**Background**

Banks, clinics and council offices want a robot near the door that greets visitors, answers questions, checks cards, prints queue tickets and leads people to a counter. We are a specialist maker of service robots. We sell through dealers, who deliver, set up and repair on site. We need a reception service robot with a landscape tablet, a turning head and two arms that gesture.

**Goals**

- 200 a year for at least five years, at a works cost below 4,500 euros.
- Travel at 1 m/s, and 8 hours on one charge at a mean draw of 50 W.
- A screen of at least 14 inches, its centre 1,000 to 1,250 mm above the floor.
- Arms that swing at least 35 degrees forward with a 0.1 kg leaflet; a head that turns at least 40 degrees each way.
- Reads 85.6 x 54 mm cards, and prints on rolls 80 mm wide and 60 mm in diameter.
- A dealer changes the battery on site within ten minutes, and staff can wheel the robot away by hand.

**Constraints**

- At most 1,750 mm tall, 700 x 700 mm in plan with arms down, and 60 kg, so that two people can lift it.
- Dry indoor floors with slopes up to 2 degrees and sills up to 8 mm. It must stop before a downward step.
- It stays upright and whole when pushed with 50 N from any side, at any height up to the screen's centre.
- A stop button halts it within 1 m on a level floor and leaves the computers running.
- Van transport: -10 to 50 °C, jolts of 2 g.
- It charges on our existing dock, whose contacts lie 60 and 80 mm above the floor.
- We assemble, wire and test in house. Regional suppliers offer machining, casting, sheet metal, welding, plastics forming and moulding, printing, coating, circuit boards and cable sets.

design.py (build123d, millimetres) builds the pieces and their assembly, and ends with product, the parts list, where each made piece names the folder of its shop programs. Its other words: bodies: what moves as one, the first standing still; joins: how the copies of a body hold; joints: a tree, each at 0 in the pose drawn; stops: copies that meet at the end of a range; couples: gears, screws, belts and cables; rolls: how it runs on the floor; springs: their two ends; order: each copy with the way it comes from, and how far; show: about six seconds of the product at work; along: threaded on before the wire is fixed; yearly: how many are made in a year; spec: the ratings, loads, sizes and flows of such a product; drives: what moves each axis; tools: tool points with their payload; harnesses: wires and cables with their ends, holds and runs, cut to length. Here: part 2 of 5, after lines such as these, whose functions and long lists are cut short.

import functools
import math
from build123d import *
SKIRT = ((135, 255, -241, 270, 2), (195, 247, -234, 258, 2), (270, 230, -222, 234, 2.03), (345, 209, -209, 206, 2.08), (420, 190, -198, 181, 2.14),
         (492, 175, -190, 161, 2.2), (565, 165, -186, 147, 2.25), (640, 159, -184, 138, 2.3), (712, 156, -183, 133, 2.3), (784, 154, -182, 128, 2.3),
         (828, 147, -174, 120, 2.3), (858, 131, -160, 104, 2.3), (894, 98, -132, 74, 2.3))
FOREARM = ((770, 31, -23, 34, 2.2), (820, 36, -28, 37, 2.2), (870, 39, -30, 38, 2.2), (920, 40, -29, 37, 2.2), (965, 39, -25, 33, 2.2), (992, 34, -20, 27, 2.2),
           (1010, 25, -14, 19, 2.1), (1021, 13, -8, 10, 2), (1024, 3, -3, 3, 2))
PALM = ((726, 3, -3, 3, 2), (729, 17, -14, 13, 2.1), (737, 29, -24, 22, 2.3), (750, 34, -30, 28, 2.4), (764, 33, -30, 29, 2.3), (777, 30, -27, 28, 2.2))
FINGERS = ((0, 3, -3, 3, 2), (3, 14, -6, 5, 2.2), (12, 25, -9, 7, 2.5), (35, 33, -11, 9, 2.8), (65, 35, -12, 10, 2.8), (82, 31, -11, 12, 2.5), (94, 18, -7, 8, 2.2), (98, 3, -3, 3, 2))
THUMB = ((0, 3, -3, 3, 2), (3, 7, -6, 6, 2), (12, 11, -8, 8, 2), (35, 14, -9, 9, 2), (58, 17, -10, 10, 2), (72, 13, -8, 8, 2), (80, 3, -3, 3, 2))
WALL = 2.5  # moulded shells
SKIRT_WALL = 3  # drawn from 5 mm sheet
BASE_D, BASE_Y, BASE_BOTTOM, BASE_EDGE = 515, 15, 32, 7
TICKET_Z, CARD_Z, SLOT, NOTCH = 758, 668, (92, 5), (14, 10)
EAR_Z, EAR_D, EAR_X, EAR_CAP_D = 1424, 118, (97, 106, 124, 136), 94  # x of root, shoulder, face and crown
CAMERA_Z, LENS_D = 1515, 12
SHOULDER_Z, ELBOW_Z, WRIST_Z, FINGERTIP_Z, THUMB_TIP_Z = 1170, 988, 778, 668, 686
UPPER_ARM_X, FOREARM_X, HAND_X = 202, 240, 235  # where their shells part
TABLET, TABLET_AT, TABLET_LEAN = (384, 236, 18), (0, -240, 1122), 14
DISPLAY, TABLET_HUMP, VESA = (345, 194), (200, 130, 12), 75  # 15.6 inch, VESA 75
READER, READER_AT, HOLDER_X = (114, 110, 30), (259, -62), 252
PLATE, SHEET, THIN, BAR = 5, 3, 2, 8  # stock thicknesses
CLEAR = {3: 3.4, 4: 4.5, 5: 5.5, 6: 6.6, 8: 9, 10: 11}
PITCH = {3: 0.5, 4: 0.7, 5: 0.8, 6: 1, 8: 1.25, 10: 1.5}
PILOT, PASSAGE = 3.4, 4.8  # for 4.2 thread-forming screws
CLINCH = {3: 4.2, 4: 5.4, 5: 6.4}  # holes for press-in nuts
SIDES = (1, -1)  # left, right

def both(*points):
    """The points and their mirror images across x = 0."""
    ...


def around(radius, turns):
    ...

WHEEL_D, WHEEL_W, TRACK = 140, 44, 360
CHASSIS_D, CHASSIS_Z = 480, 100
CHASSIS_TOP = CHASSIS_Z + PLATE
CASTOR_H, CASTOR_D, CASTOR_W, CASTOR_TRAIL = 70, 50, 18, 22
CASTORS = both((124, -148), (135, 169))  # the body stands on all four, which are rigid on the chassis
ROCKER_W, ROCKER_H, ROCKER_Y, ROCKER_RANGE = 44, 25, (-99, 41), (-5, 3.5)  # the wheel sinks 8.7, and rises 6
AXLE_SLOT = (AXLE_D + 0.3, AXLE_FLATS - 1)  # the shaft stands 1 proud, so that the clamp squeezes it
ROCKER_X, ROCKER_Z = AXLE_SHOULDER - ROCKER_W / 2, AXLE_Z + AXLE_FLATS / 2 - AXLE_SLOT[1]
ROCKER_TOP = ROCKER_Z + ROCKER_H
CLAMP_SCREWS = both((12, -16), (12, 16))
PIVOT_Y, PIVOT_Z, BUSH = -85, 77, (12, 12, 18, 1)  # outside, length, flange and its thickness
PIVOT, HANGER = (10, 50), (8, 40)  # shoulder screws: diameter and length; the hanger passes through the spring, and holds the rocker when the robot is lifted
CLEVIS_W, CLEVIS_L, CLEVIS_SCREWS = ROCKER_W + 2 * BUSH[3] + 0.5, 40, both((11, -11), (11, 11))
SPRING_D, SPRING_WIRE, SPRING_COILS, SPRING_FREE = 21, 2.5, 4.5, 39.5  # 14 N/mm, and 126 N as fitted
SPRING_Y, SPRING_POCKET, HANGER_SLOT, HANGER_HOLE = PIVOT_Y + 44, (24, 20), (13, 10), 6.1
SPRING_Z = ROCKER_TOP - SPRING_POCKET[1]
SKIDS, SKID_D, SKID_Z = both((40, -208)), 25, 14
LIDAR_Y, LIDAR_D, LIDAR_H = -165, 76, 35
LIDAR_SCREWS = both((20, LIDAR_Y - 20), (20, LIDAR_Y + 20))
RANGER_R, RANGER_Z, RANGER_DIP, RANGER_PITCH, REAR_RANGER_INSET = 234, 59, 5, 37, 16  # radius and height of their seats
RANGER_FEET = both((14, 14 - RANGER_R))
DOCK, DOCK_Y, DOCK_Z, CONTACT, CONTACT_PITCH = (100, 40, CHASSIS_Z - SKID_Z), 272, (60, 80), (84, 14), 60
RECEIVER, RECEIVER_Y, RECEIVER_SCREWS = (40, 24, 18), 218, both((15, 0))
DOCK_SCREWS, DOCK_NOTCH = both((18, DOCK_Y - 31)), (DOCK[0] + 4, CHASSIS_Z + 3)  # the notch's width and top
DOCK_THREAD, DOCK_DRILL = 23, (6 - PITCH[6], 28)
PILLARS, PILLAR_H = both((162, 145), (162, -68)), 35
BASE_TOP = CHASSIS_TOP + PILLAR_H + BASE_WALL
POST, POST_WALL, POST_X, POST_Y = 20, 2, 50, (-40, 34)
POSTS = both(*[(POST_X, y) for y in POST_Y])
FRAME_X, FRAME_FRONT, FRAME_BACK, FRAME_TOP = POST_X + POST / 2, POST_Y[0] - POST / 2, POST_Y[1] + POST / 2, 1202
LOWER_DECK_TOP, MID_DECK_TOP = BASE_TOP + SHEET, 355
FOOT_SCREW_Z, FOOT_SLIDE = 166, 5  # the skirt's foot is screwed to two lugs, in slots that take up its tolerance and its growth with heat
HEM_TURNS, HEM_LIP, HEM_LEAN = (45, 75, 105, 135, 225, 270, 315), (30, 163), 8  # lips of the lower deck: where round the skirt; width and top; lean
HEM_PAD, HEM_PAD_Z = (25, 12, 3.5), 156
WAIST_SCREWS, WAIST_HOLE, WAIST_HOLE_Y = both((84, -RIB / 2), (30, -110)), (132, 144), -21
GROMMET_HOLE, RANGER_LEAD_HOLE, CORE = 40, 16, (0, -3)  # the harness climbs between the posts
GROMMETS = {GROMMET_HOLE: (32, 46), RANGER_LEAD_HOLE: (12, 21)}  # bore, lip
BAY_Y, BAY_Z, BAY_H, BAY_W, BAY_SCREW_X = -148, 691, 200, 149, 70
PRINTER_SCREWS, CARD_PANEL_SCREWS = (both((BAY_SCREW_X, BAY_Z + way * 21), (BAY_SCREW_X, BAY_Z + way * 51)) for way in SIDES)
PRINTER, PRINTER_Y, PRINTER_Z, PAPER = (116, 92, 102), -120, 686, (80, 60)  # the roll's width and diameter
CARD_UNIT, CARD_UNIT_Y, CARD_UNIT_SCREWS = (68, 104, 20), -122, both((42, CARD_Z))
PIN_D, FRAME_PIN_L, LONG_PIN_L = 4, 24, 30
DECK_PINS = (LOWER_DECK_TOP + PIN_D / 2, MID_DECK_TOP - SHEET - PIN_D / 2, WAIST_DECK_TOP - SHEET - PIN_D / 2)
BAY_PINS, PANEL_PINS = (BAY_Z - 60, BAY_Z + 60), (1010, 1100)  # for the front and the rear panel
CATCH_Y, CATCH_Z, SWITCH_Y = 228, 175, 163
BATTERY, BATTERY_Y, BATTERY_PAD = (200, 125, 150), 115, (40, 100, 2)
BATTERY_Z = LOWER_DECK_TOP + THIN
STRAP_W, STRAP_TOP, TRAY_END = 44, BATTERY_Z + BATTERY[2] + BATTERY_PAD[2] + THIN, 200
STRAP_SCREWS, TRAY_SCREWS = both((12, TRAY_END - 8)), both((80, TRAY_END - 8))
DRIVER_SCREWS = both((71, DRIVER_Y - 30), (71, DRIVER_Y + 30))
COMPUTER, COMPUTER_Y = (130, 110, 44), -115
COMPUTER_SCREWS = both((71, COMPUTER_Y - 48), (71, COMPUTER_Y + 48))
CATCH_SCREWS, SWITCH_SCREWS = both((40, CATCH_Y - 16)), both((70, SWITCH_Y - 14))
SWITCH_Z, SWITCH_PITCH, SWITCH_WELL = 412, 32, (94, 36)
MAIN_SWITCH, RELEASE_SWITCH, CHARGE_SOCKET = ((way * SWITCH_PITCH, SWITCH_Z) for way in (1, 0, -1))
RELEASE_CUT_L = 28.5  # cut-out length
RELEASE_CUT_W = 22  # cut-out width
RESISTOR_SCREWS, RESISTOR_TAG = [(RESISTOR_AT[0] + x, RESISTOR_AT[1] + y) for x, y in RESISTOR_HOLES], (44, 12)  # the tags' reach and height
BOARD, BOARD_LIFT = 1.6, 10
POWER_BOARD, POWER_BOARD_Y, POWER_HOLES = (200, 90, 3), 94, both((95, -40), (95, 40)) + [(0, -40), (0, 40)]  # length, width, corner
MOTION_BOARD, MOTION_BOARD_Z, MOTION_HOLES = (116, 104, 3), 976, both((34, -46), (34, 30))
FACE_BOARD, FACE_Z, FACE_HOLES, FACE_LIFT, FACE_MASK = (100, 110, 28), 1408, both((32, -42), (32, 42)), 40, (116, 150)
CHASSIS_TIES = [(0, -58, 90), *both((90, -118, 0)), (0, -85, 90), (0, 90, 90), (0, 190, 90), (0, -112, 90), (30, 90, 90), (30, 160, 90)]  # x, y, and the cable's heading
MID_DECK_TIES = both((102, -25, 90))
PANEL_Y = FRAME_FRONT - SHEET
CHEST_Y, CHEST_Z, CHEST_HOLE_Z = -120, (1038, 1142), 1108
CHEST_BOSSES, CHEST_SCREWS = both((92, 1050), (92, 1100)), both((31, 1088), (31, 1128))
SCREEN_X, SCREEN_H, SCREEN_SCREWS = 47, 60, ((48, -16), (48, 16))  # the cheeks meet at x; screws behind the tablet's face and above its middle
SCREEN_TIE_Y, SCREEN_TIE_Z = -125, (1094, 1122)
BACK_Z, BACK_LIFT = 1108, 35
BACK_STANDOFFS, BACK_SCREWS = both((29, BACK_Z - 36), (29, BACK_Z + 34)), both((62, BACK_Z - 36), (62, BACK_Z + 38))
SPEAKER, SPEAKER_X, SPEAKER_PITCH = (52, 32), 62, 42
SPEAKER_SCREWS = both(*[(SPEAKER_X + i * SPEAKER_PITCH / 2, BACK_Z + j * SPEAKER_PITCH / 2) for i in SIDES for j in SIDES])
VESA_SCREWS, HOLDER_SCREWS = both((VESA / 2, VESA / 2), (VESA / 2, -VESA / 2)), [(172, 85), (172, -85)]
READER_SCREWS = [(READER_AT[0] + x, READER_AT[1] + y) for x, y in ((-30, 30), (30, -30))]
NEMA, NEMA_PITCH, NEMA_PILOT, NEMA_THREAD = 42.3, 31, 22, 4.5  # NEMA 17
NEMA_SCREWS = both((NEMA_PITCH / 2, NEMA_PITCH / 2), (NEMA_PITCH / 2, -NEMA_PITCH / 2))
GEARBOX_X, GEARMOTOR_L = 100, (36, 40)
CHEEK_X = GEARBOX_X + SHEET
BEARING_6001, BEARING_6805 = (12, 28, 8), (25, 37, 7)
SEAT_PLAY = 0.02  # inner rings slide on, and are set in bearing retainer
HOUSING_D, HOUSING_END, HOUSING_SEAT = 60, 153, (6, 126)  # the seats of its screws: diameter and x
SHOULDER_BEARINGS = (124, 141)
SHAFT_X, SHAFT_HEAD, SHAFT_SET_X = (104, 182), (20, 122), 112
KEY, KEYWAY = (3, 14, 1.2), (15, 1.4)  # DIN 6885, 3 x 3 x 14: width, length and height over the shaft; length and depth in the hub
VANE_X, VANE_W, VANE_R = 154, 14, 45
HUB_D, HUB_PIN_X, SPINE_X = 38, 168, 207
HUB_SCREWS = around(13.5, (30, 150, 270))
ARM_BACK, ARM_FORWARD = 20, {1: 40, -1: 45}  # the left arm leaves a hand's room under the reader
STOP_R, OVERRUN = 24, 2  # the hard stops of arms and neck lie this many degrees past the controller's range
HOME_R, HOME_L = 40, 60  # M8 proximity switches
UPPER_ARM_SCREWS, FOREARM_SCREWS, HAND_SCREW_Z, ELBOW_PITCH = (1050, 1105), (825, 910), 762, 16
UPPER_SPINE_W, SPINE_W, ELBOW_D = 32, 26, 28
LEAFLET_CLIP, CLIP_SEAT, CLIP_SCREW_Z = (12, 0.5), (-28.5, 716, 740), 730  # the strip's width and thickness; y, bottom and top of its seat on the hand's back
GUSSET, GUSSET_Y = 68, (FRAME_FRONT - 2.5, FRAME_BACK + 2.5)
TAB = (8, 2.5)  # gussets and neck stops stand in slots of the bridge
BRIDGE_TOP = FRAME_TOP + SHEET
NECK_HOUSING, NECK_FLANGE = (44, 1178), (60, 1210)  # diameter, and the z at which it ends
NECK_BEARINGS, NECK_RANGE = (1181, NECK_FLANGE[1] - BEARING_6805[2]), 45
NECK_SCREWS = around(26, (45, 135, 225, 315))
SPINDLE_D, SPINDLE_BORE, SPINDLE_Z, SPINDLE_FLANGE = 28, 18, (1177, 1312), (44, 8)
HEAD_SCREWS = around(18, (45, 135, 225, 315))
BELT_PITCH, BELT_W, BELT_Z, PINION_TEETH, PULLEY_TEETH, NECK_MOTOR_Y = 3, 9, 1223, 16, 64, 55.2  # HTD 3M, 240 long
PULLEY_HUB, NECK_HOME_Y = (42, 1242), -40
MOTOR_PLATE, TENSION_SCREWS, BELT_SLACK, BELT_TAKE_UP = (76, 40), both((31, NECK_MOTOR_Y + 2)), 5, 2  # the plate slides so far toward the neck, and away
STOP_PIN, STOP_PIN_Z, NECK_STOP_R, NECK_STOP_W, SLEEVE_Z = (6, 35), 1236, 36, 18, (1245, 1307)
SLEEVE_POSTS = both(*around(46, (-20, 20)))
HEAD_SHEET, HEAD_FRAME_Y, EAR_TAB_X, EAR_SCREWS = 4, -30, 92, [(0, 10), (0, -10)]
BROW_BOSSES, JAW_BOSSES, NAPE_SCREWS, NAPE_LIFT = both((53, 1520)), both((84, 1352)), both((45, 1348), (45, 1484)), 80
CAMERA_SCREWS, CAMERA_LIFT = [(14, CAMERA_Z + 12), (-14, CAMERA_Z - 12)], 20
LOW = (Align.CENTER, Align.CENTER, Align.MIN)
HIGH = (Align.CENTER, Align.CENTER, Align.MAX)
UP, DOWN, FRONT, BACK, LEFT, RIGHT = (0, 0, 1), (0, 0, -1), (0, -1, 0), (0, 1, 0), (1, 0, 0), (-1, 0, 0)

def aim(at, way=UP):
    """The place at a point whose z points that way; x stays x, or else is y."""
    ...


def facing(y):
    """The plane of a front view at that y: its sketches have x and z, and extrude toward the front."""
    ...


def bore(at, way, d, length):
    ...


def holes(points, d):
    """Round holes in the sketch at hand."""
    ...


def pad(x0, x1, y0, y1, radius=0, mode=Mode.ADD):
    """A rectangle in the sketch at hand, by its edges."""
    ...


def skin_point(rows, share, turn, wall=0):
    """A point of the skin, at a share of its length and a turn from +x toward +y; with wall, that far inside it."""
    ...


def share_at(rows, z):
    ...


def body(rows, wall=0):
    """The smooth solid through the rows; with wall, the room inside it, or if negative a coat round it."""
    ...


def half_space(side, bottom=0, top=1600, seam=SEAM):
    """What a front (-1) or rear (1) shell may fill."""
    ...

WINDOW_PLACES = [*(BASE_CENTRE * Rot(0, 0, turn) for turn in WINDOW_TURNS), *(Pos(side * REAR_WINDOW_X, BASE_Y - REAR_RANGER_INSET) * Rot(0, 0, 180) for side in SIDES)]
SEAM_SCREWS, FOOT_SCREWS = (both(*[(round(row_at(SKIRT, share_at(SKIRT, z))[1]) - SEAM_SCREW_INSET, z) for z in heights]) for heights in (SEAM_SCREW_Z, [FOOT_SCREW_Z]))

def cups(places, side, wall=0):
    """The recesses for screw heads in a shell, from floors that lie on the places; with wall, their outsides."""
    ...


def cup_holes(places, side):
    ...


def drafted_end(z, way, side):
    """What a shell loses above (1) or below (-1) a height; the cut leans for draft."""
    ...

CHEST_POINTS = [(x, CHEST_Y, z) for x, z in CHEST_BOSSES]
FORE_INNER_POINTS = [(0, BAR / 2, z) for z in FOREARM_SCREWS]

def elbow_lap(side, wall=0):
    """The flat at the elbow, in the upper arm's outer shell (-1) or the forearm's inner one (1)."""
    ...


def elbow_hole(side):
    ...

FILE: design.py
def make_forearm_inner():
    with BuildPart() as shell:
        add(body(FOREARM))
        add(half_space(1, WRIST_Z - 2), mode=Mode.INTERSECT)
        add(body(FOREARM, WALL).cut(elbow_lap(1, WALL), *cups(FORE_INNER_POINTS, 1, WALL)), mode=Mode.SUBTRACT)
        for cutter in (drafted_end(WRIST_Z, -1, 1), elbow_lap(1), elbow_hole(1), cups(FORE_INNER_POINTS, 1), cup_holes(FORE_INNER_POINTS, 1)):
            add(cutter, mode=Mode.SUBTRACT)
    return shell.part


@functools.cache
def make_left_hand():
    """A mitten with its back toward -y and its thumb toward -x; it is screwed to the end of the forearm's spine."""
    spine_y = HAND_X - FOREARM_X + BAR / 2
    with BuildPart() as hand:
        add(body(PALM))
        add(Pos(1, -15, FINGERTIP_Z) * Rot(3, 0, 0) * body(FINGERS))
        add(Pos(-16, 21, THUMB_TIP_Z) * Rot(2, 5, 0) * body(THUMB))
        with BuildSketch(facing(0)):  # the fingers part at their tips
            with Locations(*[(1 + x, FINGERTIP_Z) for x in (-16, 0, 16)]):
                SlotOverall(84, 1.6, rotation=90)
        extrude(amount=40, mode=Mode.SUBTRACT)
        with BuildSketch(Plane.XY.offset(WRIST_Z)):  # hollow palm with a pad for the spine
            Ellipse(26, 23)
            pad(-8, 8, spine_y, 30, mode=Mode.SUBTRACT)
            for side in SIDES:
                pad(side * (SPINE_W / 2 + 0.3), side * 30, spine_y - 5, spine_y + 2, mode=Mode.SUBTRACT)
        extrude(amount=-36, mode=Mode.SUBTRACT)
        bore((0, spine_y, HAND_SCREW_Z), BACK, CLEAR[4], 40)
        bore((0, spine_y + 6, HAND_SCREW_Z), BACK, 8.5, 40)
        with BuildSketch(facing(CLIP_SEAT[0])):  # seat that keeps the leaflet clip from turning
            pad(-LEAFLET_CLIP[0] / 2 - 0.2, LEAFLET_CLIP[0] / 2 + 0.2, *CLIP_SEAT[1:])
        extrude(amount=10, mode=Mode.SUBTRACT)
        bore((0, CLIP_SEAT[0], CLIP_SCREW_Z), BACK, 2.3, 10.5)
    return hand.part


def make_right_hand():
    with BuildPart() as hand:
        add(make_left_hand())
        mirror(about=Plane.YZ, mode=Mode.REPLACE)
    return hand.part


def make_leaflet_clip():
    """Presses a leaflet against the back of the fingers; drawn as the leaflet lifts it, 3 mm out from its free form."""
    width, thickness = LEAFLET_CLIP
    y = CLIP_SEAT[0] - thickness / 2
    with BuildPart() as clip:
        extrude(Plane.YZ * bent(thickness, (y, CLIP_SEAT[2] - 1), (y, 720), (-32.5, 714), (-28.5, 694), (-32, 687), inner=4), amount=width / 2, both=True)
        bore((0, CLIP_SEAT[0], CLIP_SCREW_Z), FRONT, 3.2, 1)
    return clip.part


# ---------------------------------------------------------------- chassis
def bent(thickness, *corners, inner=1):
    """The section of bent sheet along its middle line; the inner radius is one thickness, or so many."""
    with BuildSketch() as section:
        with BuildLine():
            FilletPolyline(*corners, radius=(inner + 0.5) * thickness)
        trace(line_width=thickness)
    return section.sketch.clean()


def turned(*corners):
    """The half section of a round piece about z: (diameter, z)."""
    with BuildSketch(Plane.XZ) as section:
        Polygon(*[(d / 2, z) for d, z in corners], align=None)
    return section.sketch


def tie_slots(ties, mode=Mode.SUBTRACT):
    """Pairs of slots that leave a bridge for a cable tie."""
    with Locations(*[Pos(x, y) * Rot(0, 0, heading) for x, y, heading in ties]):
        with Locations((0, 6), (0, -6)):
            SlotOverall(12, 5.5, mode=mode)


def carried(places, points):
    return [tuple((place * Pos(*point)).position)[:2] for place in places for point in points]


ROCKERS, CLAMPS = ([Pos(side * ROCKER_X, y) for side in SIDES] for y in (0, BASE_Y))
CLEVISES = [Pos(side * ROCKER_X, PIVOT_Y) * Rot(0, 0, 90 - side * 90) for side in SIDES]
RECEIVER_PLACE = Pos(0, RECEIVER_Y, CHASSIS_TOP)


def make_chassis_plate():
    with BuildPart() as plate:
        with BuildSketch() as sketch:
            with Locations((0, BASE_Y)):
                Circle(CHASSIS_D / 2)
            for side in SIDES:  # wheel wells
                pad(side * (TRACK - WHEEL_W - 10) / 2, side * 300, BASE_Y - 72, BASE_Y + 72, 6, Mode.SUBTRACT)
            fillet(sketch.vertices().filter_by(lambda corner: abs(corner.X) > 220), 8)
            for points, d in ((POSTS, CLEAR[8]), (CASTORS + SKIDS, CLEAR[10]), (DOCK_SCREWS, CLEAR[6]), (carried(ROCKERS, [(0, SPRING_Y)]), HANGER_HOLE), (carried(CLEVISES, CLEVIS_SCREWS), 5),
                              ([CORE], GROMMET_HOLE), (LIDAR_SCREWS + carried([RECEIVER_PLACE], RECEIVER_SCREWS), CLEAR[3]), (PILLARS + carried(WINDOW_PLACES, RANGER_FEET), 4)):
                holes(points, d)
            pad(-8, 8, RECEIVER_Y - 5, RECEIVER_Y + 5, 2, Mode.SUBTRACT)  # the dock receiver's socket
            tie_slots(CHASSIS_TIES)
        extrude(amount=PLATE)
    return plate.part


def make_rocker():
    """The hub motor's shaft lies in the slot, and the spring stands in the pocket."""
    with BuildPart() as rocker:
        with BuildSketch(Plane.YZ):
            pad(*ROCKER_Y, ROCKER_Z, ROCKER_TOP)
            pad(BASE_Y - AXLE_SLOT[0] / 2, BASE_Y + AXLE_SLOT[0] / 2, ROCKER_Z, ROCKER_Z + AXLE_SLOT[1], mode=Mode.SUBTRACT)
        extrude(amount=ROCKER_W / 2, both=True)
        with Locations(*[aim((side * ROCKER_W / 2, PIVOT_Y, PIVOT_Z), (side, 0, 0)) for side in SIDES]):  # H7 seat for two bushes
            CounterSinkHole(BUSH[0] / 2, BUSH[0] / 2 + BUSH[3], counter_sink_angle=90)
        for x, y in CLAMP_SCREWS:
            bore((x, BASE_Y + y, ROCKER_Z), UP, 6, ROCKER_H)
        bore((0, SPRING_Y, ROCKER_TOP), DOWN, *SPRING_POCKET)
        with BuildSketch(Plane.XY.offset(ROCKER_Z)):
            with Locations((0, SPRING_Y)):
                SlotOverall(*HANGER_SLOT, rotation=90)
        extrude(amount=ROCKER_H, mode=Mode.SUBTRACT)
    return rocker.part


def make_rocker_spring():
    with BuildPart() as spring:
        Cylinder(SPRING_D / 2, CHASSIS_Z - SPRING_Z, align=LOW)
        Hole(SPRING_D / 2 - SPRING_WIRE)
    return spring.part


def make_rocker_clevis():
    """The pivot's shoulder passes the leg at +x, and is drawn against the other by its nut."""
    x, z, low = (CLEVIS_W + SHEET) / 2, CHASSIS_Z - SHEET / 2, PIVOT_Z - 12
    with BuildPart() as clevis:
        extrude(Plane.XZ * bent(SHEET, (-x, low), (-x, z), (x, z), (x, low)), amount=CLEVIS_L / 2, both=True)
        bore((0, 0, PIVOT_Z), LEFT, PIVOT[0] + 0.1, CLEVIS_W)
        bore((0, 0, PIVOT_Z), RIGHT, 8.1, CLEVIS_W)
        for screw_x, screw_y in CLEVIS_SCREWS:
            bore((screw_x, screw_y, CHASSIS_Z), DOWN, CLEAR[5], SHEET)
    return clevis.part


def make_axle_clamp():
    with BuildPart() as clamp:
        with BuildSketch():
            RectangleRounded(ROCKER_W, 2 * (ROCKER_Y[1] - BASE_Y), 4)
            holes(CLAMP_SCREWS, CLEAR[6])
        extrude(amount=BAR)
    return clamp.part


SKID_OUTSIDE = ((SKID_D - 8, SKID_Z), (SKID_D, SKID_Z + 4), (SKID_D, CHASSIS_Z))
SKID_THREAD, SKID_DRILL = 16, (10 - PITCH[10], 22)


def make_skid():
    """Hangs clear of sills under the base's nose, and meets the floor before the robot can tip over its front castors."""
    with BuildPart() as skid:
        revolve(turned((0, SKID_Z), *SKID_OUTSIDE, (0, CHASSIS_Z)), axis=Axis.Z)
        bore((0, 0, CHASSIS_Z), DOWN, 10, SKID_THREAD)
        bore((0, 0, CHASSIS_Z), DOWN, *SKID_DRILL)
    return skid.part


CASTOR_SPACER = (30, CHASSIS_Z - CASTOR_H)


def make_castor_spacer():
    with BuildPart() as spacer:
        Cylinder(CASTOR_SPACER[0] / 2, CASTOR_SPACER[1], align=LOW)
        Hole(10 / 2)
    return spacer.part


RANGER_SEAT = Pos(0, -RANGER_R, RANGER_Z) * Rot(90 + RANGER_DIP, 0, 0)  # its z is the beam
RANGER_LEAD = RANGER_SEAT * aim((0, 23, 0), DOWN)


def make_ranger_bracket():
    """Hangs a range sensor behind a window; drawn about the base's centre."""
    _, low_y, low_z = (RANGER_SEAT * Pos(0, -10, -THIN / 2)).position
    z = CHASSIS_Z - THIN / 2
    y = low_y - (z - low_z) * math.tan(math.radians(RANGER_DIP))
    with BuildPart() as bracket:
        extrude(Plane.YZ * bent(THIN, (low_y, low_z), (y, z), (22 - RANGER_R, z)), amount=25, both=True)
        for foot_x, foot_y in RANGER_FEET:
            bore((foot_x, foot_y, CHASSIS_Z), DOWN, CLEAR[4], THIN)
        with Locations(*[RANGER_SEAT * Pos(side * RANGER_PITCH / 2, 0) for side in SIDES]):
            Cylinder(CLINCH[3] / 2, THIN, align=HIGH, mode=Mode.SUBTRACT)
        with Locations(RANGER_LEAD):
            Cylinder(RANGER_LEAD_HOLE / 2, THIN, align=LOW, mode=Mode.SUBTRACT)
    return bracket.part


CONTACT_SCREWS = both(*[(CONTACT_PITCH / 2, z) for z in DOCK_Z])
SUNK_HEAD = 9  # ISO 10642, M4


def make_dock_block():
    """Carries the charging contacts. Its heel hangs as low as the skids, and meets the floor before the robot can tip over its rear castors."""
    with BuildPart() as block:
        with Locations((0, DOCK_Y - DOCK[1] / 2, CHASSIS_Z)):
            Box(*DOCK, align=HIGH)
        for x, y in DOCK_SCREWS:
            bore((x, y, CHASSIS_Z), DOWN, 6, DOCK_THREAD)
            bore((x, y, CHASSIS_Z), DOWN, *DOCK_DRILL)
        for x, z in CONTACT_SCREWS:
            bore((x, DOCK_Y, z), FRONT, CLEAR[4], DOCK[1])
    return block.part


def make_dock_contact():
    with BuildPart() as contact:
        with BuildSketch():
            RectangleRounded(*CONTACT, 3)
        extrude(amount=SHEET)
        with Locations(*both((CONTACT_PITCH / 2, 0, SHEET))):
            CounterSinkHole(CLEAR[4] / 2, SUNK_HEAD / 2, counter_sink_angle=90)
    return contact.part


# ---------------------------------------------------------------- welded frame
POST_HOLES = {LEFT: (*DECK_PINS, *BAY_PINS), BACK: (STRAP_TOP + PIN_D / 2, *PANEL_PINS)}  # all posts are drilled alike


def make_frame_post():
    with BuildPart() as post:
        with BuildSketch():
            RectangleRounded(POST, POST, 1.5 * POST_WALL)
            RectangleRounded(POST - 2 * POST_WALL, POST - 2 * POST_WALL, POST_WALL / 2, mode=Mode.SUBTRACT)
        extrude(amount=FRAME_TOP - CHASSIS_TOP)
        for way, heights in POST_HOLES.items():
            with Locations(*[aim((0, 0, z - CHASSIS_TOP), way) for z in heights]):
                Cylinder(PIN_D / 2, POST, mode=Mode.SUBTRACT)
    return post.part


def make_post_plug():
    """Is welded flush, with the post standing over it on the table."""
    with BuildPart() as plug:
        with BuildSketch():
            RectangleRounded(POST - 2 * POST_WALL - 0.3, POST - 2 * POST_WALL - 0.3, 2)
            holes([(0, 0)], 8)
        extrude(amount=BAR)
    return plug.part


def deck_holes():
    with Locations(*both(*[(POST_X + 0.2, y) for y in POST_Y])):  # the posts lie against the inner edges
        RectangleRounded(POST + 0.4, POST + 0.4, 2, mode=Mode.SUBTRACT)
    holes([CORE], GROMMET_HOLE)


LOWER_DECK_NUTS, MID_DECK_NUTS = STRAP_SCREWS + TRAY_SCREWS + DRIVER_SCREWS + CATCH_SCREWS + RESISTOR_SCREWS, COMPUTER_SCREWS + SWITCH_SCREWS
SKIRT_LUGS, SKIRT_LUG_TAB = [Pos(x, SHEET / 2) * Rot(0, 0, turn) for (x, _), turn in zip(FOOT_SCREWS, (0, 180))], Pos(9, 0)


def hem_place(turn):
    """In plan, the seat of a pad that lies against the skirt's wall; its y points out."""
    outside, inside = (skin_point(SKIRT, share_at(SKIRT, HEM_PAD_Z + 1), turn, wall) for wall in (0, SKIRT_WALL + HEM_PAD[2]))
    return Pos(inside.X, inside.Y) * Rot(0, 0, math.degrees(math.atan2(inside.X - outside.X, outside.Y - inside.Y)))


HEM_PLACES = [hem_place(turn) for turn in HEM_TURNS]
HEM_ROOT = -12


def hem_lip():
    y = lambda z: (HEM_PAD_Z - z) * math.tan(math.radians(HEM_LEAN)) - SHEET / 2 / math.cos(math.radians(HEM_LEAN))
    width, top = HEM_LIP
    with BuildPart() as lip:
        extrude(Plane.YZ * bent(SHEET, (HEM_ROOT - 1, SHEET / 2), (y(BASE_TOP + SHEET / 2), SHEET / 2), (y(top), top - BASE_TOP)), amount=width / 2, both=True)
    return lip.part


def make_lower_deck():
    """Roofs the scan slit, backs the skirt's hem with its lips, and carries battery, wheel driver and brake resistor."""
    rim = [skin_point(SKIRT, share_at(SKIRT, LOWER_DECK_TOP), turn, SKIRT_WALL + 1.5) for turn in range(0, 360, 15)]
    with BuildPart() as deck:
        with BuildSketch():
            with BuildLine():
                Spline(*[(point.X, point.Y) for point in rim], periodic=True)
            make_face()
            deck_holes()
            for side in SIDES:
                pad(side * 135, side * 212, -40, 105, 20, Mode.SUBTRACT)
            holes(PILLARS, CLEAR[5])
            holes(LOWER_DECK_NUTS, CLINCH[4])
            holes([(0, LIDAR_Y)], LIDAR_D + 6)  # the lidar lifts out here
            with Locations(*[place * SKIRT_LUG_TAB for place in SKIRT_LUGS]):
                Rectangle(TAB[0] + 0.3, SHEET + 0.3, mode=Mode.SUBTRACT)
            with Locations(*HEM_PLACES):  # reliefs for the lips' bends
                Rectangle(HEM_LIP[0] + 2 * SHEET, -2 * HEM_ROOT, mode=Mode.SUBTRACT)
        extrude(amount=SHEET)
        add([place * hem_lip() for place in HEM_PLACES])
    return deck.part


def make_skirt_lug():
    """Stands in a slot of the lower deck, behind the foot of a seam rib."""
    height = FOOT_SCREW_Z - LOWER_DECK_TOP
    with BuildPart() as lug:
        with BuildSketch(Plane.XZ) as sketch:
            pad(-7, 20, 0, height + 11)
            fillet(sketch.vertices().group_by(Axis.Y)[-1], 4)
            with Locations(SKIRT_LUG_TAB):
                Rectangle(TAB[0], 2 * TAB[1])
            with Locations((0, height)):
                SlotCenterToCenter(FOOT_SLIDE, PASSAGE, rotation=90, mode=Mode.SUBTRACT)
        extrude(amount=SHEET / 2, both=True)
    return lug.part


def make_mid_deck():
    with BuildPart() as deck:
        with BuildSketch():
            pad(-115, 115, -178, 165, 40)
            deck_holes()
            pad(-50, 50, COMPUTER_Y - 40, COMPUTER_Y + 40, 12, Mode.SUBTRACT)  # air for the computer
            pad(-75, 75, POWER_BOARD_Y - 28, POWER_BOARD_Y + 28, 12, Mode.SUBTRACT)
            holes(MID_DECK_NUTS, CLINCH[4])
            holes([(x, POWER_BOARD_Y + y) for x, y in POWER_HOLES], 3)
            tie_slots(MID_DECK_TIES)
        extrude(amount=SHEET)
    return deck.part


def make_waist_deck():
    half = [(45, -122), (94, -45), (94, 15), (68, 53)]
    with BuildPart() as deck:
        with BuildSketch() as sketch:
            Polygon(*half, *[(-x, y) for x, y in half[::-1]], align=None)
            fillet(sketch.vertices(), 8)
            deck_holes()
            holes(WAIST_SCREWS, CLINCH[4])
        extrude(amount=SHEET)
    return deck.part


def make_bay_wall():
    """Printer and card panel are screwed to the flanges of two of these through the open hatch, whose magnets hold on them too."""
    x, y = FRAME_X + THIN / 2, BAY_Y + THIN / 2
    with BuildPart() as wall:
        extrude(bent(THIN, (x, POST_Y[0] + 5), (x, y), (x + 19, y)), amount=BAY_H / 2, both=True)
        for screw_x, screw_z in (PRINTER_SCREWS + CARD_PANEL_SCREWS)[::2]:
            bore((screw_x, BAY_Y, screw_z - BAY_Z), BACK, CLINCH[4], THIN)
        for z in BAY_PINS:
            bore((FRAME_X, POST_Y[0], z - BAY_Z), LEFT, PIN_D + 0.7, THIN)
    return wall.part


def pin_notches(z):
    with Locations(*both((POST_X + 5, z))):
        SlotCenterToCenter(10, PIN_D + 0.7, mode=Mode.SUBTRACT)


def make_front_panel():
    with BuildPart() as panel:
        with BuildSketch():
            pad(5 - FRAME_X, FRAME_X - 5, MOTION_BOARD_Z - 55, CHEST_Z[1] + 3, 4)
            holes(CHEST_SCREWS, CLINCH[5])
            holes([(x, MOTION_BOARD_Z + y) for x, y in MOTION_HOLES], 3)
            holes([(0, CHEST_HOLE_Z)], GROMMET_HOLE)
            pin_notches(PANEL_PINS[0])
        extrude(amount=SHEET)
    return panel.part


def make_rear_panel():
    with BuildPart() as panel:
        with BuildSketch():
            pad(5 - FRAME_X, FRAME_X - 5, BACK_Z - 48, BACK_Z + 43, 4)
            pad(-26, 26, BACK_Z - 27, BACK_Z + 25, 8, Mode.SUBTRACT)
            holes(BACK_STANDOFFS, CLINCH[4])
            pin_notches(PANEL_PINS[1])
        extrude(amount=SHEET)
    return panel.part


# ---------------------------------------------------------------- brackets
def make_card_panel():
    with BuildPart() as panel:
        with BuildSketch():
            pad(-BAY_W / 2, BAY_W / 2, CARD_PANEL_SCREWS[-1][1] - 8, PRINTER_Z - 6, 3)
            pad(-CARD_UNIT[0] / 2 - 0.3, CARD_UNIT[0] / 2 + 0.3, CARD_Z - CARD_UNIT[2] / 2 - 0.3, PRINTER_Z, mode=Mode.SUBTRACT)
            holes(CARD_PANEL_SCREWS, CLEAR[4])
            holes(CARD_UNIT_SCREWS, CLINCH[4])
        extrude(amount=THIN)
    return panel.part


def make_battery_tray():
    """Has lips at the front and the sides; the battery leaves to the back, through the hatch."""
    x, front, z, lip = (BATTERY[0] + THIN + 1) / 2, BATTERY_Y - (BATTERY[1] + THIN + 1) / 2, THIN / 2, 16
    with BuildPart() as tray:
        extrude(Plane.YZ * bent(THIN, (front, lip), (front, z), (TRAY_END, z)), amount=TRAY_SCREWS[0][0] + 10, both=True)
        extrude(facing(BATTERY_Y) * bent(THIN, (-x, lip), (-x, z), (x, z), (x, lip)), amount=BATTERY[1] / 2 - 15, both=True)
        for screw_x, screw_y in STRAP_SCREWS + TRAY_SCREWS:
            bore((screw_x, screw_y, 0), UP, CLEAR[4], THIN)
    return tray.part


def make_battery_strap():
    """Its head slides under a pin in each rear post, and its foot is screwed down where a driver reaches through the hatch."""
    front, back, top, foot = FRAME_BACK + 1, BATTERY_Y + (BATTERY[1] + THIN + 1) / 2, STRAP_TOP - THIN / 2, BATTERY_Z + THIN / 2
    with BuildPart() as strap:
        extrude(Plane.YZ * bent(THIN, (front, top), (back, top), (back, foot), (TRAY_END, foot)), amount=STRAP_W / 2, both=True)
        with BuildSketch(Plane.XY.offset(STRAP_TOP)):
            pad(-FRAME_X, FRAME_X, front, front + 25, 4)
        extrude(amount=-THIN)
        for screw_x, screw_y in STRAP_SCREWS:
            bore((screw_x, screw_y, BATTERY_Z), UP, CLEAR[5], THIN)
    return strap.part


def make_hatch_catch():
    y = CATCH_Y - THIN / 2
    with BuildPart() as catch:
        extrude(Plane.YZ * bent(THIN, (y - 24, THIN / 2), (y, THIN / 2), (y, CATCH_Z + 6 - LOWER_DECK_TOP)), amount=92, both=True)
        for screw_x, screw_y in CATCH_SCREWS:
            bore((screw_x, screw_y, 0), UP, CLEAR[4], THIN)
    return catch.part


def make_switch_panel():
    y, z = SWITCH_Y - THIN / 2, MID_DECK_TOP + THIN / 2
    with BuildPart() as panel:
        extrude(Plane.YZ * bent(THIN, (y - 20, z), (y, z), (y, z + 80)), amount=84, both=True)
        with BuildSketch(facing(SWITCH_Y)):
            for side in SIDES:
                pad(side * (SWITCH_WELL[0] / 2 + 3), side * 100, z + 36, z + 100, 8)
            with Locations(MAIN_SWITCH):
                Rectangle(19.3, 13)
            with Locations(RELEASE_SWITCH):
                Rectangle(RELEASE_CUT_W, RELEASE_CUT_L + 0.2)
            with Locations(CHARGE_SOCKET):
                Circle(8.3 / 2)
        extrude(amount=THIN, mode=Mode.SUBTRACT)
        for screw_x, screw_y in SWITCH_SCREWS:
            bore((screw_x, screw_y, MID_DECK_TOP), UP, CLEAR[4], THIN)
    return panel.part


def chest_holes():
    for x, z in CHEST_SCREWS:
        bore((x, PANEL_Y, z), FRONT, CLEAR[5], 2 * SHEET)


def make_chest_bracket():
    """The torso's front shell is screwed to its wings."""
    x, wing, back, front = FRAME_X - SHEET / 2, CHEST_BOSSES[0][0] + 10, PANEL_Y - SHEET / 2, CHEST_Y + SHEET / 2
    with BuildPart() as bracket:
        extrude(Plane.XY.offset(CHEST_Z[0]) * bent(SHEET, (-wing, front), (-x, front), (-x, back), (x, back), (x, front), (wing, front)), amount=CHEST_Z[1] - CHEST_Z[0], dir=UP)
        chest_holes()
        bore((0, PANEL_Y, CHEST_HOLE_Z), FRONT, GROMMET_HOLE, SHEET)
        for point in CHEST_POINTS:
            bore(point, BACK, CLEAR[5], SHEET)
    return bracket.part


TABLET_PLACE = Pos(*TABLET_AT) * Rot(90 - TABLET_LEAN, 0, 0)  # the tablet's face is its z = 0, and its back lies below
SCREEN_POINTS = [tuple((TABLET_PLACE * Pos(0, up, -behind)).position)[1:] for behind, up in SCREEN_SCREWS]
HUMP_Z = -TABLET[2] - TABLET_HUMP[2]


@functools.cache
def make_left_screen_arm():
    x, back = SCREEN_X - SHEET / 2, PANEL_Y - 1.5 * SHEET
    with BuildPart() as arm:
        extrude(Plane.XY.offset(CHEST_HOLE_Z) * bent(SHEET, (GROMMETS[GROMMET_HOLE][1] / 2 + 0.5, back), (x, back), (x, -230)), amount=SCREEN_H / 2, both=True)
        split(bisect_by=Plane(TABLET_PLACE).offset(HUMP_Z - 7), keep=Keep.BOTTOM)
        chest_holes()
        for y, z in SCREEN_POINTS:
            bore((0, y, z), LEFT, CLINCH[4], SCREEN_X)
        with BuildSketch(Plane.YZ):
            tie_slots([(SCREEN_TIE_Y, z, 0) for z in SCREEN_TIE_Z], Mode.ADD)
        extrude(amount=SCREEN_X, mode=Mode.SUBTRACT)
    return arm.part


def make_right_screen_arm():
    with BuildPart() as arm:
        add(make_left_screen_arm())
        mirror(about=Plane.YZ, mode=Mode.REPLACE)
    return arm.part


def make_screen_plate():
    x, z = SCREEN_X + THIN / 2, HUMP_Z - THIN / 2
    with BuildPart() as plate:
        extrude(Plane.XZ * bent(THIN, (-x, z - 26), (-x, z), (x, z), (x, z - 26)), amount=VESA / 2 + 10, both=True)
        with BuildSketch(Plane.XY.offset(HUMP_Z)):
            RectangleRounded(64, 52, 6)  # the tablet's plugs
            with Locations(*VESA_SCREWS):  # VESA 75
                Circle(CLEAR[4] / 2)
        extrude(amount=-THIN, mode=Mode.SUBTRACT)
        for behind, up in SCREEN_SCREWS:
            bore((-2 * x, up, -behind), LEFT, 5.2, 4 * x)
    return plate.part


READER_LEAD = (READER_AT[0] - 25, READER_AT[1], -TABLET[2])


def make_reader_holder():
    """The black wing at the tablet's edge."""
    z, half, step = -TABLET[2] - THIN / 2, TABLET[1] / 2 - 2, READER_AT[1] + READER[1] / 2
    with BuildPart() as holder:
        with BuildSketch(Plane.XY.offset(z - THIN / 2)):
            pad(HOLDER_SCREWS[0][0] - 35, HOLDER_X - 6, -half, half, 3)
            pad(HOLDER_X - 30, READER_AT[0] + READER[0] / 2 - 4, -half, step - 2, 3)
        extrude(amount=THIN)
        extrude(facing(step + 2) * bent(THIN, (HOLDER_X - 20, z), (HOLDER_X - THIN / 2, z), (HOLDER_X - THIN / 2, -6)), amount=half - step - 2, dir=BACK)
        for x, y in HOLDER_SCREWS + READER_SCREWS:
            bore((x, y, z - THIN / 2), UP, CLEAR[4], THIN)
        bore(READER_LEAD, DOWN, 22, THIN)
    return holder.part


def make_back_plate():
    """Carries the stop button and both speakers; the torso's rear shell is screwed to it."""
    with BuildPart() as plate:
        with BuildSketch():
            pad(-90, 90, BACK_Z - 45, BACK_Z + 47, 14)
            holes([(0, BACK_Z)], 22.3)  # 22 mm control button
            holes(both((SPEAKER_X, BACK_Z)), SPEAKER[0] - 6)
            holes(SPEAKER_SCREWS, 3)
            holes(BACK_STANDOFFS, CLEAR[4])
            holes(BACK_SCREWS, CLINCH[4])
        extrude(amount=SHEET)
    return plate.part


# ---------------------------------------------------------------- shoulders and arms' bones
SPIGOT_D = 28
GUSSETS = [Pos(side * GEARBOX_X, y, FRAME_TOP) * Rot(0, 0, 90 - side * 90) for side in SIDES for y in GUSSET_Y]
NECK_STOPS = [Rot(0, 0, side * (NECK_RANGE + OVERRUN)) * Pos(side * STOP_PIN[0] / 2, -NECK_STOP_R, BRIDGE_TOP) * Rot(0, 0, 90 - side * 90) for side in SIDES]
GUSSET_TAB, NECK_STOP_TAB = Pos(-GUSSET / 2, 0), Pos(TAB[0] / 2, 0)

def make_shoulder_bridge():
    """Ties the shoulders together on top of the frame, and carries the neck."""
    x, z, low = GEARBOX_X + SHEET / 2, FRAME_TOP + SHEET / 2, SHOULDER_Z - HOME_R - 12
    with BuildPart() as bridge:
        extrude(facing(FRAME_FRONT - 8) * bent(SHEET, (-x, low), (-x, z), (x, z), (x, low)), amount=FRAME_BACK - FRAME_FRONT + 16, dir=BACK)
        with BuildSketch(Plane.XY.offset(FRAME_TOP)):
            pad(-MOTOR_PLATE[0] / 2 - 2, MOTOR_PLATE[0] / 2 + 2, 0, NECK_MOTOR_Y + 16, 6)
        extrude(amount=SHEET)
        with BuildSketch(Plane.XY.offset(FRAME_TOP)):
            for points, d in ((POSTS, CLEAR[8]), ([(0, 0)], NECK_HOUSING[0] + 0.3), (NECK_SCREWS, 3), (SLEEVE_POSTS + TENSION_SCREWS, CLINCH[4]), ([(0, NECK_HOME_Y)], 8.4)):
                with Locations(*points):
                    Circle(d / 2)
            pad(-NEMA / 2 - 0.4, NEMA / 2 + 0.4, NECK_MOTOR_Y - NEMA / 2 - BELT_SLACK - 0.5, 100, 4)  # guides the neck's motor
            with Locations(*[Pos(0, 0, -FRAME_TOP) * place * GUSSET_TAB for place in GUSSETS], *[Pos(0, 0, -BRIDGE_TOP) * place * NECK_STOP_TAB for place in NECK_STOPS]):
                Rectangle(TAB[0] + 0.3, SHEET + 0.3)
        extrude(amount=SHEET, mode=Mode.SUBTRACT)
        for points, d in (([(0, 0)], SPIGOT_D + 0.3), (NEMA_SCREWS, CLEAR[3]), ([(0, -HOME_R)], 8.4)):
            for y, up in points:
                bore((-CHEEK_X, y, SHOULDER_Z + up), LEFT, d, 2 * CHEEK_X)
    return bridge.part


def make_neck_motor_plate():
    """Slides on the bridge to tension the belt; its two screws stand outside the belt's run."""
    with BuildPart() as plate:
        with BuildSketch():
            with Locations((0, NECK_MOTOR_Y)):
                RectangleRounded(*MOTOR_PLATE, 4)
                Circle(NEMA_PILOT / 2 + 0.1, mode=Mode.SUBTRACT)
                holes(NEMA_SCREWS, CLEAR[3])
            with Locations(*[(x, y + (BELT_SLACK - BELT_TAKE_UP) / 2) for x, y in TENSION_SCREWS]):
                SlotCenterToCenter(BELT_SLACK + BELT_TAKE_UP, CLEAR[4], rotation=90, mode=Mode.SUBTRACT)
        extrude(amount=SHEET)
    return plate.part


def make_bridge_gusset():
    """Braces a cheek of the bridge; drawn from the corner that it fills, and cut clear of the bend."""
    with BuildPart() as gusset:
        with BuildSketch(Plane.XZ):
            Polygon((-5, 0), (-GUSSET, 0), (-GUSSET, -8), (-8, -GUSSET), (0, -GUSSET), (0, -5), align=None)
            with Locations(GUSSET_TAB):
                Rectangle(TAB[0], 2 * TAB[1])
        extrude(amount=SHEET / 2, both=True)
    return gusset.part


def make_neck_stop():
    """Stands on the bridge, and takes the neck's stop screw on its edge."""
    with BuildPart() as stop:
        with BuildSketch(Plane.XZ) as sketch:
            pad(0, NECK_STOP_W, 0, STOP_PIN_Z + 6 - BRIDGE_TOP)
            fillet(sketch.vertices().group_by(Axis.Y)[-1], 2)
            with Locations(NECK_STOP_TAB):
                Rectangle(TAB[0], 2 * TAB[1])
        extrude(amount=SHEET / 2, both=True)
    return stop.part


SHOULDER_CLIP = SHOULDER_BEARINGS[1] + BEARING_6001[2]
SHOULDER_GROOVE = (29.4, SHOULDER_CLIP, 1.3)  # DIN 472, 28 x 1.2: diameter, from, width
SHOULDER_OUTSIDE = ((SPIGOT_D - 1, GEARBOX_X + 0.5), (SPIGOT_D, GEARBOX_X + 1), (SPIGOT_D, CHEEK_X), (HOUSING_D, CHEEK_X), (HOUSING_D, HOUSING_END - 0.5), (HOUSING_D - 1, HOUSING_END))
SHOULDER_INSIDE = ((NEMA_PILOT + 0.1, GEARBOX_X + 0.5), (NEMA_PILOT + 0.1, SHOULDER_BEARINGS[0]), (BEARING_6001[1], SHOULDER_BEARINGS[0]),
                   (BEARING_6001[1], HOUSING_END - 0.5), (BEARING_6001[1] + 1, HOUSING_END))  # H7 seat for two 6001
STOP_SCREW, STOP_THREAD, STOP_DRILL = (5, 10), 12, (4.2, 15)


def make_shoulder_housing():
    with BuildPart() as housing:
        revolve(turned(*SHOULDER_OUTSIDE, *SHOULDER_INSIDE[::-1]), axis=Axis.Z)
        bore((0, 0, SHOULDER_GROOVE[1]), UP, SHOULDER_GROOVE[0], SHOULDER_GROOVE[2])
        for x, y in NEMA_SCREWS:
            with Locations((x, y, HOUSING_END)):
                CounterBoreHole(CLEAR[3] / 2, HOUSING_SEAT[0] / 2, HOUSING_END - HOUSING_SEAT[1])
        bore((0, STOP_R, HOUSING_END), DOWN, STOP_SCREW[0], STOP_THREAD)
        bore((0, STOP_R, HOUSING_END), DOWN, *STOP_DRILL)
        bore((0, 0, SHAFT_SET_X), BACK, 6.5, HOUSING_D)  # way for the set screw's key
    return housing.part


MOTOR_SHAFT = (8, 120)  # the gearbox's output: diameter, and the x at which it ends
SHAFT_OUTSIDE = ((SHAFT_HEAD[0] - 1, SHAFT_X[0]), (SHAFT_HEAD[0], SHAFT_X[0] + 0.5), SHAFT_HEAD, (16, SHAFT_HEAD[1]), (16, SHOULDER_BEARINGS[0]),
                 (BEARING_6001[0] - SEAT_PLAY, SHOULDER_BEARINGS[0]), (BEARING_6001[0] - SEAT_PLAY, SHOULDER_CLIP), (BEARING_6001[0] - 0.04, SHOULDER_CLIP + 1),
                 (BEARING_6001[0] - 0.04, SHAFT_X[1] - 1), (BEARING_6001[0] - 2, SHAFT_X[1]))
SHAFT_BORE = MOTOR_SHAFT[1] + 1 - SHAFT_X[0]  # depth


def make_shoulder_shaft():
    with BuildPart() as shaft:
        revolve(turned((0, SHAFT_X[0]), *SHAFT_OUTSIDE, (0, SHAFT_X[1])), axis=Axis.Z)
        with Locations(aim((0, 0, SHAFT_X[0]), DOWN)):
            CounterSinkHole(MOTOR_SHAFT[0] / 2, MOTOR_SHAFT[0] / 2 + 0.5, SHAFT_BORE, counter_sink_angle=90)
            Hole(MOTOR_SHAFT[0] / 2 - 0.1, SHAFT_BORE + 1)
        bore((0, 0, SHAFT_SET_X), BACK, 5, SHAFT_HEAD[0])
        with BuildSketch(Plane.XY.offset(SHAFT_X[0])):  # keyway, milled from the end; the set screw bears on the key
            SlotCenterPoint((0, MOTOR_SHAFT[0] / 2), (0, MOTOR_SHAFT[0] / 2 + KEYWAY[1]), KEY[0])
        extrude(amount=KEYWAY[0], mode=Mode.SUBTRACT)
        bore((-HUB_D / 2, 0, HUB_PIN_X), LEFT, PIN_D, HUB_D)
    return shaft.part


HUB_NOSE_D = 16.6
HUB_OUTSIDE = ((HUB_NOSE_D - 0.6, SHOULDER_CLIP), (HUB_NOSE_D, SHOULDER_CLIP + 0.3), (HUB_NOSE_D, VANE_X + BAR), (HUB_D, VANE_X + BAR), (HUB_D, SPINE_X))
HUB_INSIDE = ((BEARING_6001[0] + 1, SHOULDER_CLIP), (BEARING_6001[0], SHOULDER_CLIP + 0.5), (BEARING_6001[0], SPINE_X))


def make_arm_hub():
    with BuildPart() as hub:
        revolve(turned(*HUB_OUTSIDE, *HUB_INSIDE[::-1]), axis=Axis.Z)
        for x, y in HUB_SCREWS:
            bore((x, y, SPINE_X), DOWN, CLEAR[5], SPINE_X - VANE_X)
        bore((-HUB_D / 2, 0, HUB_PIN_X), LEFT, PIN_D, HUB_D)
    return hub.part


def stop_vane(side):
    """The hub's nut plate. Its finger passes the home switch, and the ends of its notch meet the head of the stop screw."""
    ends = (90 - side * (ARM_BACK + OVERRUN), 90 + side * (ARM_FORWARD[side] + OVERRUN))
    with BuildPart() as vane:
        with BuildSketch():
            Circle(HOUSING_D / 2)
            Polygon((0, 0), *around(HOUSING_D, sorted(ends)), align=None, mode=Mode.SUBTRACT)
            with Locations(*[Rot(0, 0, turn) * Pos(STOP_R, 0) for turn in ends]):
                Rectangle(STOP_R, CAP_HEADS[STOP_SCREW[0]][0], mode=Mode.SUBTRACT)
            Circle(HUB_D / 2)
            pad(-VANE_W / 2, VANE_W / 2, -VANE_R, 0, 3)
            holes([(0, 0)], HUB_NOSE_D + 0.4)
            holes(HUB_SCREWS, 5)
        extrude(amount=BAR)
    return vane.part


def make_left_stop_vane():
    return stop_vane(1)


def make_right_stop_vane():
    return stop_vane(-1)


@functools.cache
def ring(bore_d, d, length):
    with BuildPart() as tube:
        Cylinder(d / 2, length, align=LOW)
        Hole(bore_d / 2)
    return tube.part


SHOULDER_SPACER = (23.8, BEARING_6001[1] - 0.2, SHOULDER_BEARINGS[1] - SHOULDER_BEARINGS[0] - BEARING_6001[2])
NECK_SPACER = (33, BEARING_6805[1] - 0.2, NECK_BEARINGS[1] - NECK_BEARINGS[0] - BEARING_6805[2])


def make_shoulder_bearing_spacer():
    return ring(*SHOULDER_SPACER)


def make_neck_bearing_spacer():
    return ring(*NECK_SPACER)


ELBOW_SCREWS = [(0, ELBOW_Z - SHOULDER_Z + side * ELBOW_PITCH / 2) for side in SIDES]
FORE_SPINE_X = FOREARM_X - BAR / 2


def make_upper_spine():
    """Drawn about the shoulder's axis, as is the forearm's spine."""
    with BuildPart() as spine:
        with BuildSketch():
            Circle(HUB_D / 2 + 3)
            with Locations((0, (ELBOW_Z - SHOULDER_Z - 2) / 2)):
                SlotCenterToCenter(SHOULDER_Z - ELBOW_Z + 2, UPPER_SPINE_W, rotation=90)
            holes(HUB_SCREWS, CLEAR[5])
            holes(ELBOW_SCREWS, CLEAR[4])
            holes([(0, z - SHOULDER_Z) for z in UPPER_ARM_SCREWS], PASSAGE)
        extrude(amount=BAR)
    return spine.part


def make_forearm_spine():
    with BuildPart() as spine:
        with BuildSketch():
            pad(-SPINE_W / 2, SPINE_W / 2, HAND_SCREW_Z - 12 - SHOULDER_Z, ELBOW_Z + 15 - SHOULDER_Z, 8)
            holes(ELBOW_SCREWS, CLEAR[4])
            holes([(0, z - SHOULDER_Z) for z in FOREARM_SCREWS], PASSAGE)
            holes([(0, HAND_SCREW_Z - SHOULDER_Z)], 4)
        extrude(amount=BAR)
    return spine.part


ELBOW_L = FORE_SPINE_X - SPINE_X - BAR


def make_elbow_block():
    with BuildPart() as block:
        Cylinder(ELBOW_D / 2, ELBOW_L, align=LOW)
        with Locations((0, ELBOW_PITCH / 2), (0, -ELBOW_PITCH / 2)):
            Hole(4 / 2)
    return block.part


# ---------------------------------------------------------------- neck and head frame
CLIP_ROOM = 35  # a DIN 471 ring of 25 spreads to 34.2 as it goes on
NECK_OUTSIDE = ((NECK_HOUSING[0] - 2, NECK_HOUSING[1]), (NECK_HOUSING[0], NECK_HOUSING[1] + 1), (NECK_HOUSING[0], BRIDGE_TOP), (NECK_FLANGE[0], BRIDGE_TOP),
                (NECK_FLANGE[0], NECK_FLANGE[1] - 0.5), (NECK_FLANGE[0] - 1, NECK_FLANGE[1]))
NECK_INSIDE = ((CLIP_ROOM, NECK_HOUSING[1]), (CLIP_ROOM, NECK_BEARINGS[0]), (BEARING_6805[1], NECK_BEARINGS[0]),
               (BEARING_6805[1], NECK_FLANGE[1] - 0.5), (BEARING_6805[1] + 1, NECK_FLANGE[1]))  # H7 seat for two 6805


def make_neck_housing():
    with BuildPart() as housing:
        revolve(turned(*NECK_OUTSIDE, *NECK_INSIDE[::-1]), axis=Axis.Z)
        for x, y in NECK_SCREWS:
            bore((x, y, BRIDGE_TOP), UP, CLEAR[3], NECK_FLANGE[1] - BRIDGE_TOP)
    return housing.part


def make_neck_cap():
    """Holds the upper bearing's outer ring down."""
    with BuildPart() as cap:
        with BuildSketch():
            Circle(NECK_FLANGE[0] / 2)
            holes([(0, 0)], NECK_SPACER[0])
            holes(NECK_SCREWS, CLEAR[3])
        extrude(amount=THIN)
    return cap.part


SPINDLE_GROOVE = (23.9, NECK_BEARINGS[0] - 1.3, 1.3)  # DIN 471, 25 x 1.2
SPINDLE_OUTSIDE = ((BEARING_6805[0] - 1.6, SPINDLE_Z[0]), (BEARING_6805[0] - SEAT_PLAY, SPINDLE_Z[0] + 0.8), (BEARING_6805[0] - SEAT_PLAY, NECK_FLANGE[1]), (SPINDLE_D - 0.04, NECK_FLANGE[1]),
                   (SPINDLE_D - 0.04, SPINDLE_Z[1] - SPINDLE_FLANGE[1]), (SPINDLE_FLANGE[0], SPINDLE_Z[1] - SPINDLE_FLANGE[1]), (SPINDLE_FLANGE[0], SPINDLE_Z[1]))
SPINDLE_INSIDE = ((SPINDLE_BORE + 1.6, SPINDLE_Z[0]), (SPINDLE_BORE, SPINDLE_Z[0] + 0.8), (SPINDLE_BORE, SPINDLE_Z[1]))


def make_neck_spindle():
    with BuildPart() as spindle:
        revolve(turned(*SPINDLE_OUTSIDE, *SPINDLE_INSIDE[::-1]), axis=Axis.Z)
        add(Pos(0, 0, SPINDLE_GROOVE[1]) * ring(SPINDLE_GROOVE[0], SPINDLE_D, SPINDLE_GROOVE[2]), mode=Mode.SUBTRACT)
        for x, y in HEAD_SCREWS:
            bore((x, y, SPINDLE_Z[1]), DOWN, 3, SPINDLE_FLANGE[1])
    return spindle.part


FACE_POINTS = [(x, FACE_Z + y) for x, y in FACE_HOLES]
HEAD_TIE_Z = 1352


def make_head_frame():
    """Stands on the spindle, and carries shells, ears, face board and camera."""
    y, foot, x = HEAD_FRAME_Y + HEAD_SHEET / 2, SPINDLE_Z[1] + HEAD_SHEET / 2, EAR_TAB_X - HEAD_SHEET / 2
    half = [(28, 1324), (62, 1332), (85, 1344), (91, 1353), (91, 1360), (82, 1385), (82, 1462), (72, 1512), (48, 1532)]
    with BuildPart() as frame:
        with BuildSketch(facing(HEAD_FRAME_Y + HEAD_SHEET)):
            Polygon(*half, *[(-across, z) for across, z in half[::-1]], align=None)
        extrude(amount=HEAD_SHEET)
        extrude(Plane.YZ * bent(HEAD_SHEET, (y, 1330), (y, foot), (24, foot)), amount=28, both=True)
        extrude(Plane.XY.offset(EAR_Z) * bent(HEAD_SHEET, (-x, 12), (-x, y), (x, y), (x, 12)), amount=18, both=True)
        with BuildSketch(facing(HEAD_FRAME_Y + HEAD_SHEET)):
            pad(-22, 22, FACE_Z - 30, FACE_Z + 50, 10)
            pad(-9, 9, CAMERA_Z - 26, CAMERA_Z + 6, 4)
            for points, d in ((FACE_POINTS + CAMERA_SCREWS, 3), (NAPE_SCREWS, 4), (BROW_BOSSES + JAW_BOSSES, PASSAGE)):
                with Locations(*points):
                    Circle(d / 2)
            with Locations(*both((6, HEAD_TIE_Z))):  # bridge for a cable tie
                SlotOverall(12, 5.5, rotation=90)
        extrude(amount=HEAD_SHEET, mode=Mode.SUBTRACT)
        for point, d in zip([(0, 0), *HEAD_SCREWS], (SPINDLE_BORE + 2, *[CLEAR[3]] * 4)):
            bore((*point, SPINDLE_Z[1]), UP, d, HEAD_SHEET)
        for _, up in EAR_SCREWS:
            bore((-EAR_TAB_X, 0, EAR_Z + up), LEFT, 4, 2 * EAR_TAB_X)
    return frame.part


def make_face_mask():
    """Red diffuser in front of the face's lights."""
    with BuildPart() as mask:
        with BuildSketch():
            Ellipse(FACE_MASK[0] / 2, FACE_MASK[1] / 2)
            holes(FACE_HOLES, 3.8)
        extrude(amount=THIN)
    return mask.part


# ---------------------------------------------------------------- boards
def bare_board(sizes, points):
    with BuildPart() as board:
        with BuildSketch():
            RectangleRounded(*sizes)
            holes(points, CLEAR[3])
        extrude(amount=BOARD)
    return board.part


def make_power_board():
    return bare_board(POWER_BOARD, POWER_HOLES)


def make_motion_board():
    return bare_board(MOTION_BOARD, MOTION_HOLES)


def make_face_board():
    return bare_board(FACE_BOARD, FACE_HOLES)


# ---------------------------------------------------------------- standard parts
CAP_HEADS = {3: (5.5, 2.5), 4: (7, 3), 5: (8.5, 4), 6: (10, 5), 8: (13, 6)}  # head, key
BUTTON_HEADS = {4: (7.6, 2.2, 2.5), 10: (17.5, 5.5, 6)}  # head, height, key


def hexagon(z, across, length, mode=Mode.ADD):
    corners = [(*corner, z) for corner in around(across / math.sqrt(3), range(0, 360, 60))]
    add(Solid.extrude(Face(Wire.make_polygon(corners)), (0, 0, length)), mode=mode)


@functools.cache
def cap_screw(d, length):
    head, key = CAP_HEADS[d]
    with BuildPart() as screw:
        Cylinder(d / 2, length, align=HIGH)
        Cylinder(head / 2, d, align=LOW)
        hexagon(0.45 * d, key, d, Mode.SUBTRACT)
    return screw.part


@functools.cache
def button_screw(d, length):
    head, height, key = BUTTON_HEADS[d]
    with BuildPart() as screw:
        revolve(turned((0, -length), (d, -length), (d, 0), (head, 0), (head, 0.15 * height), (0.85 * head, 0.55 * height), (0.45 * head, height), (0, height)), axis=Axis.Z)
        hexagon(0.4 * height, key, height, Mode.SUBTRACT)
    return screw.part


def make_dock_stud():
    with BuildPart() as screw:
        revolve(turned((0, -50), (4, -50), (4, 2 - SUNK_HEAD / 2), (SUNK_HEAD, 0), (0, 0)), axis=Axis.Z)
        hexagon(-1.7, 2.5, 2, Mode.SUBTRACT)
    return screw.part


@functools.cache
def tapping_screw(d, length):
    with BuildPart() as screw:
        revolve(turned((0, -length), (0.2 * d, -length), (d, 0.8 * d - length), (d, 0), (1.9 * d, 0), (1.9 * d, 0.48 * d), (1.24 * d, 0.83 * d), (0, 0.83 * d)), axis=Axis.Z)
        with Locations(*[Pos(0, 0, 0.4 * d) * Rot(0, 0, turn) for turn in (0, 90)]):
            Box(d, 0.22 * d, d, align=LOW, mode=Mode.SUBTRACT)
    return screw.part


@functools.cache
def set_screw(d, length):
    with BuildPart() as screw:
        Cylinder(d / 2, length, align=HIGH)
        chamfer(screw.edges().sort_by(Axis.Z)[0], 0.12 * d)
        hexagon(-d / 2, d / 2, d, Mode.SUBTRACT)
    return screw.part


SHOULDER_SCREWS = {8: (6, 11, 13, 5.5, 4, 3.3), 10: (8, 13, 16, 7, 5, 4)}  # thread, head and socket, each with its length


@functools.cache
def shoulder_screw(size, length):
    """ISO 7379; z = 0 at the shoulder's end."""
    d, (thread_d, thread_l, head_d, head_h, key, key_depth) = size - 0.04, SHOULDER_SCREWS[size]
    with BuildPart() as screw:
        revolve(turned((0, -thread_l), (thread_d, -thread_l), (thread_d, 0), (d, 0), (d, length), (head_d, length), (head_d, length + head_h), (0, length + head_h)), axis=Axis.Z)
        hexagon(length + head_h - key_depth, key, key_depth, Mode.SUBTRACT)
    return screw.part


def make_pivot_bush():
    """Its flange lies on z = 0."""
    outside, length, flange, wall = BUSH
    with BuildPart() as bush:
        revolve(turned((PIVOT[0], wall - length), (outside - 0.4, wall - length), (outside, wall + 0.6 - length), (outside, 0), (flange, 0), (flange, wall),
                       (PIVOT[0] + wall, wall), (PIVOT[0], wall / 2)), axis=Axis.Z)
    return bush.part
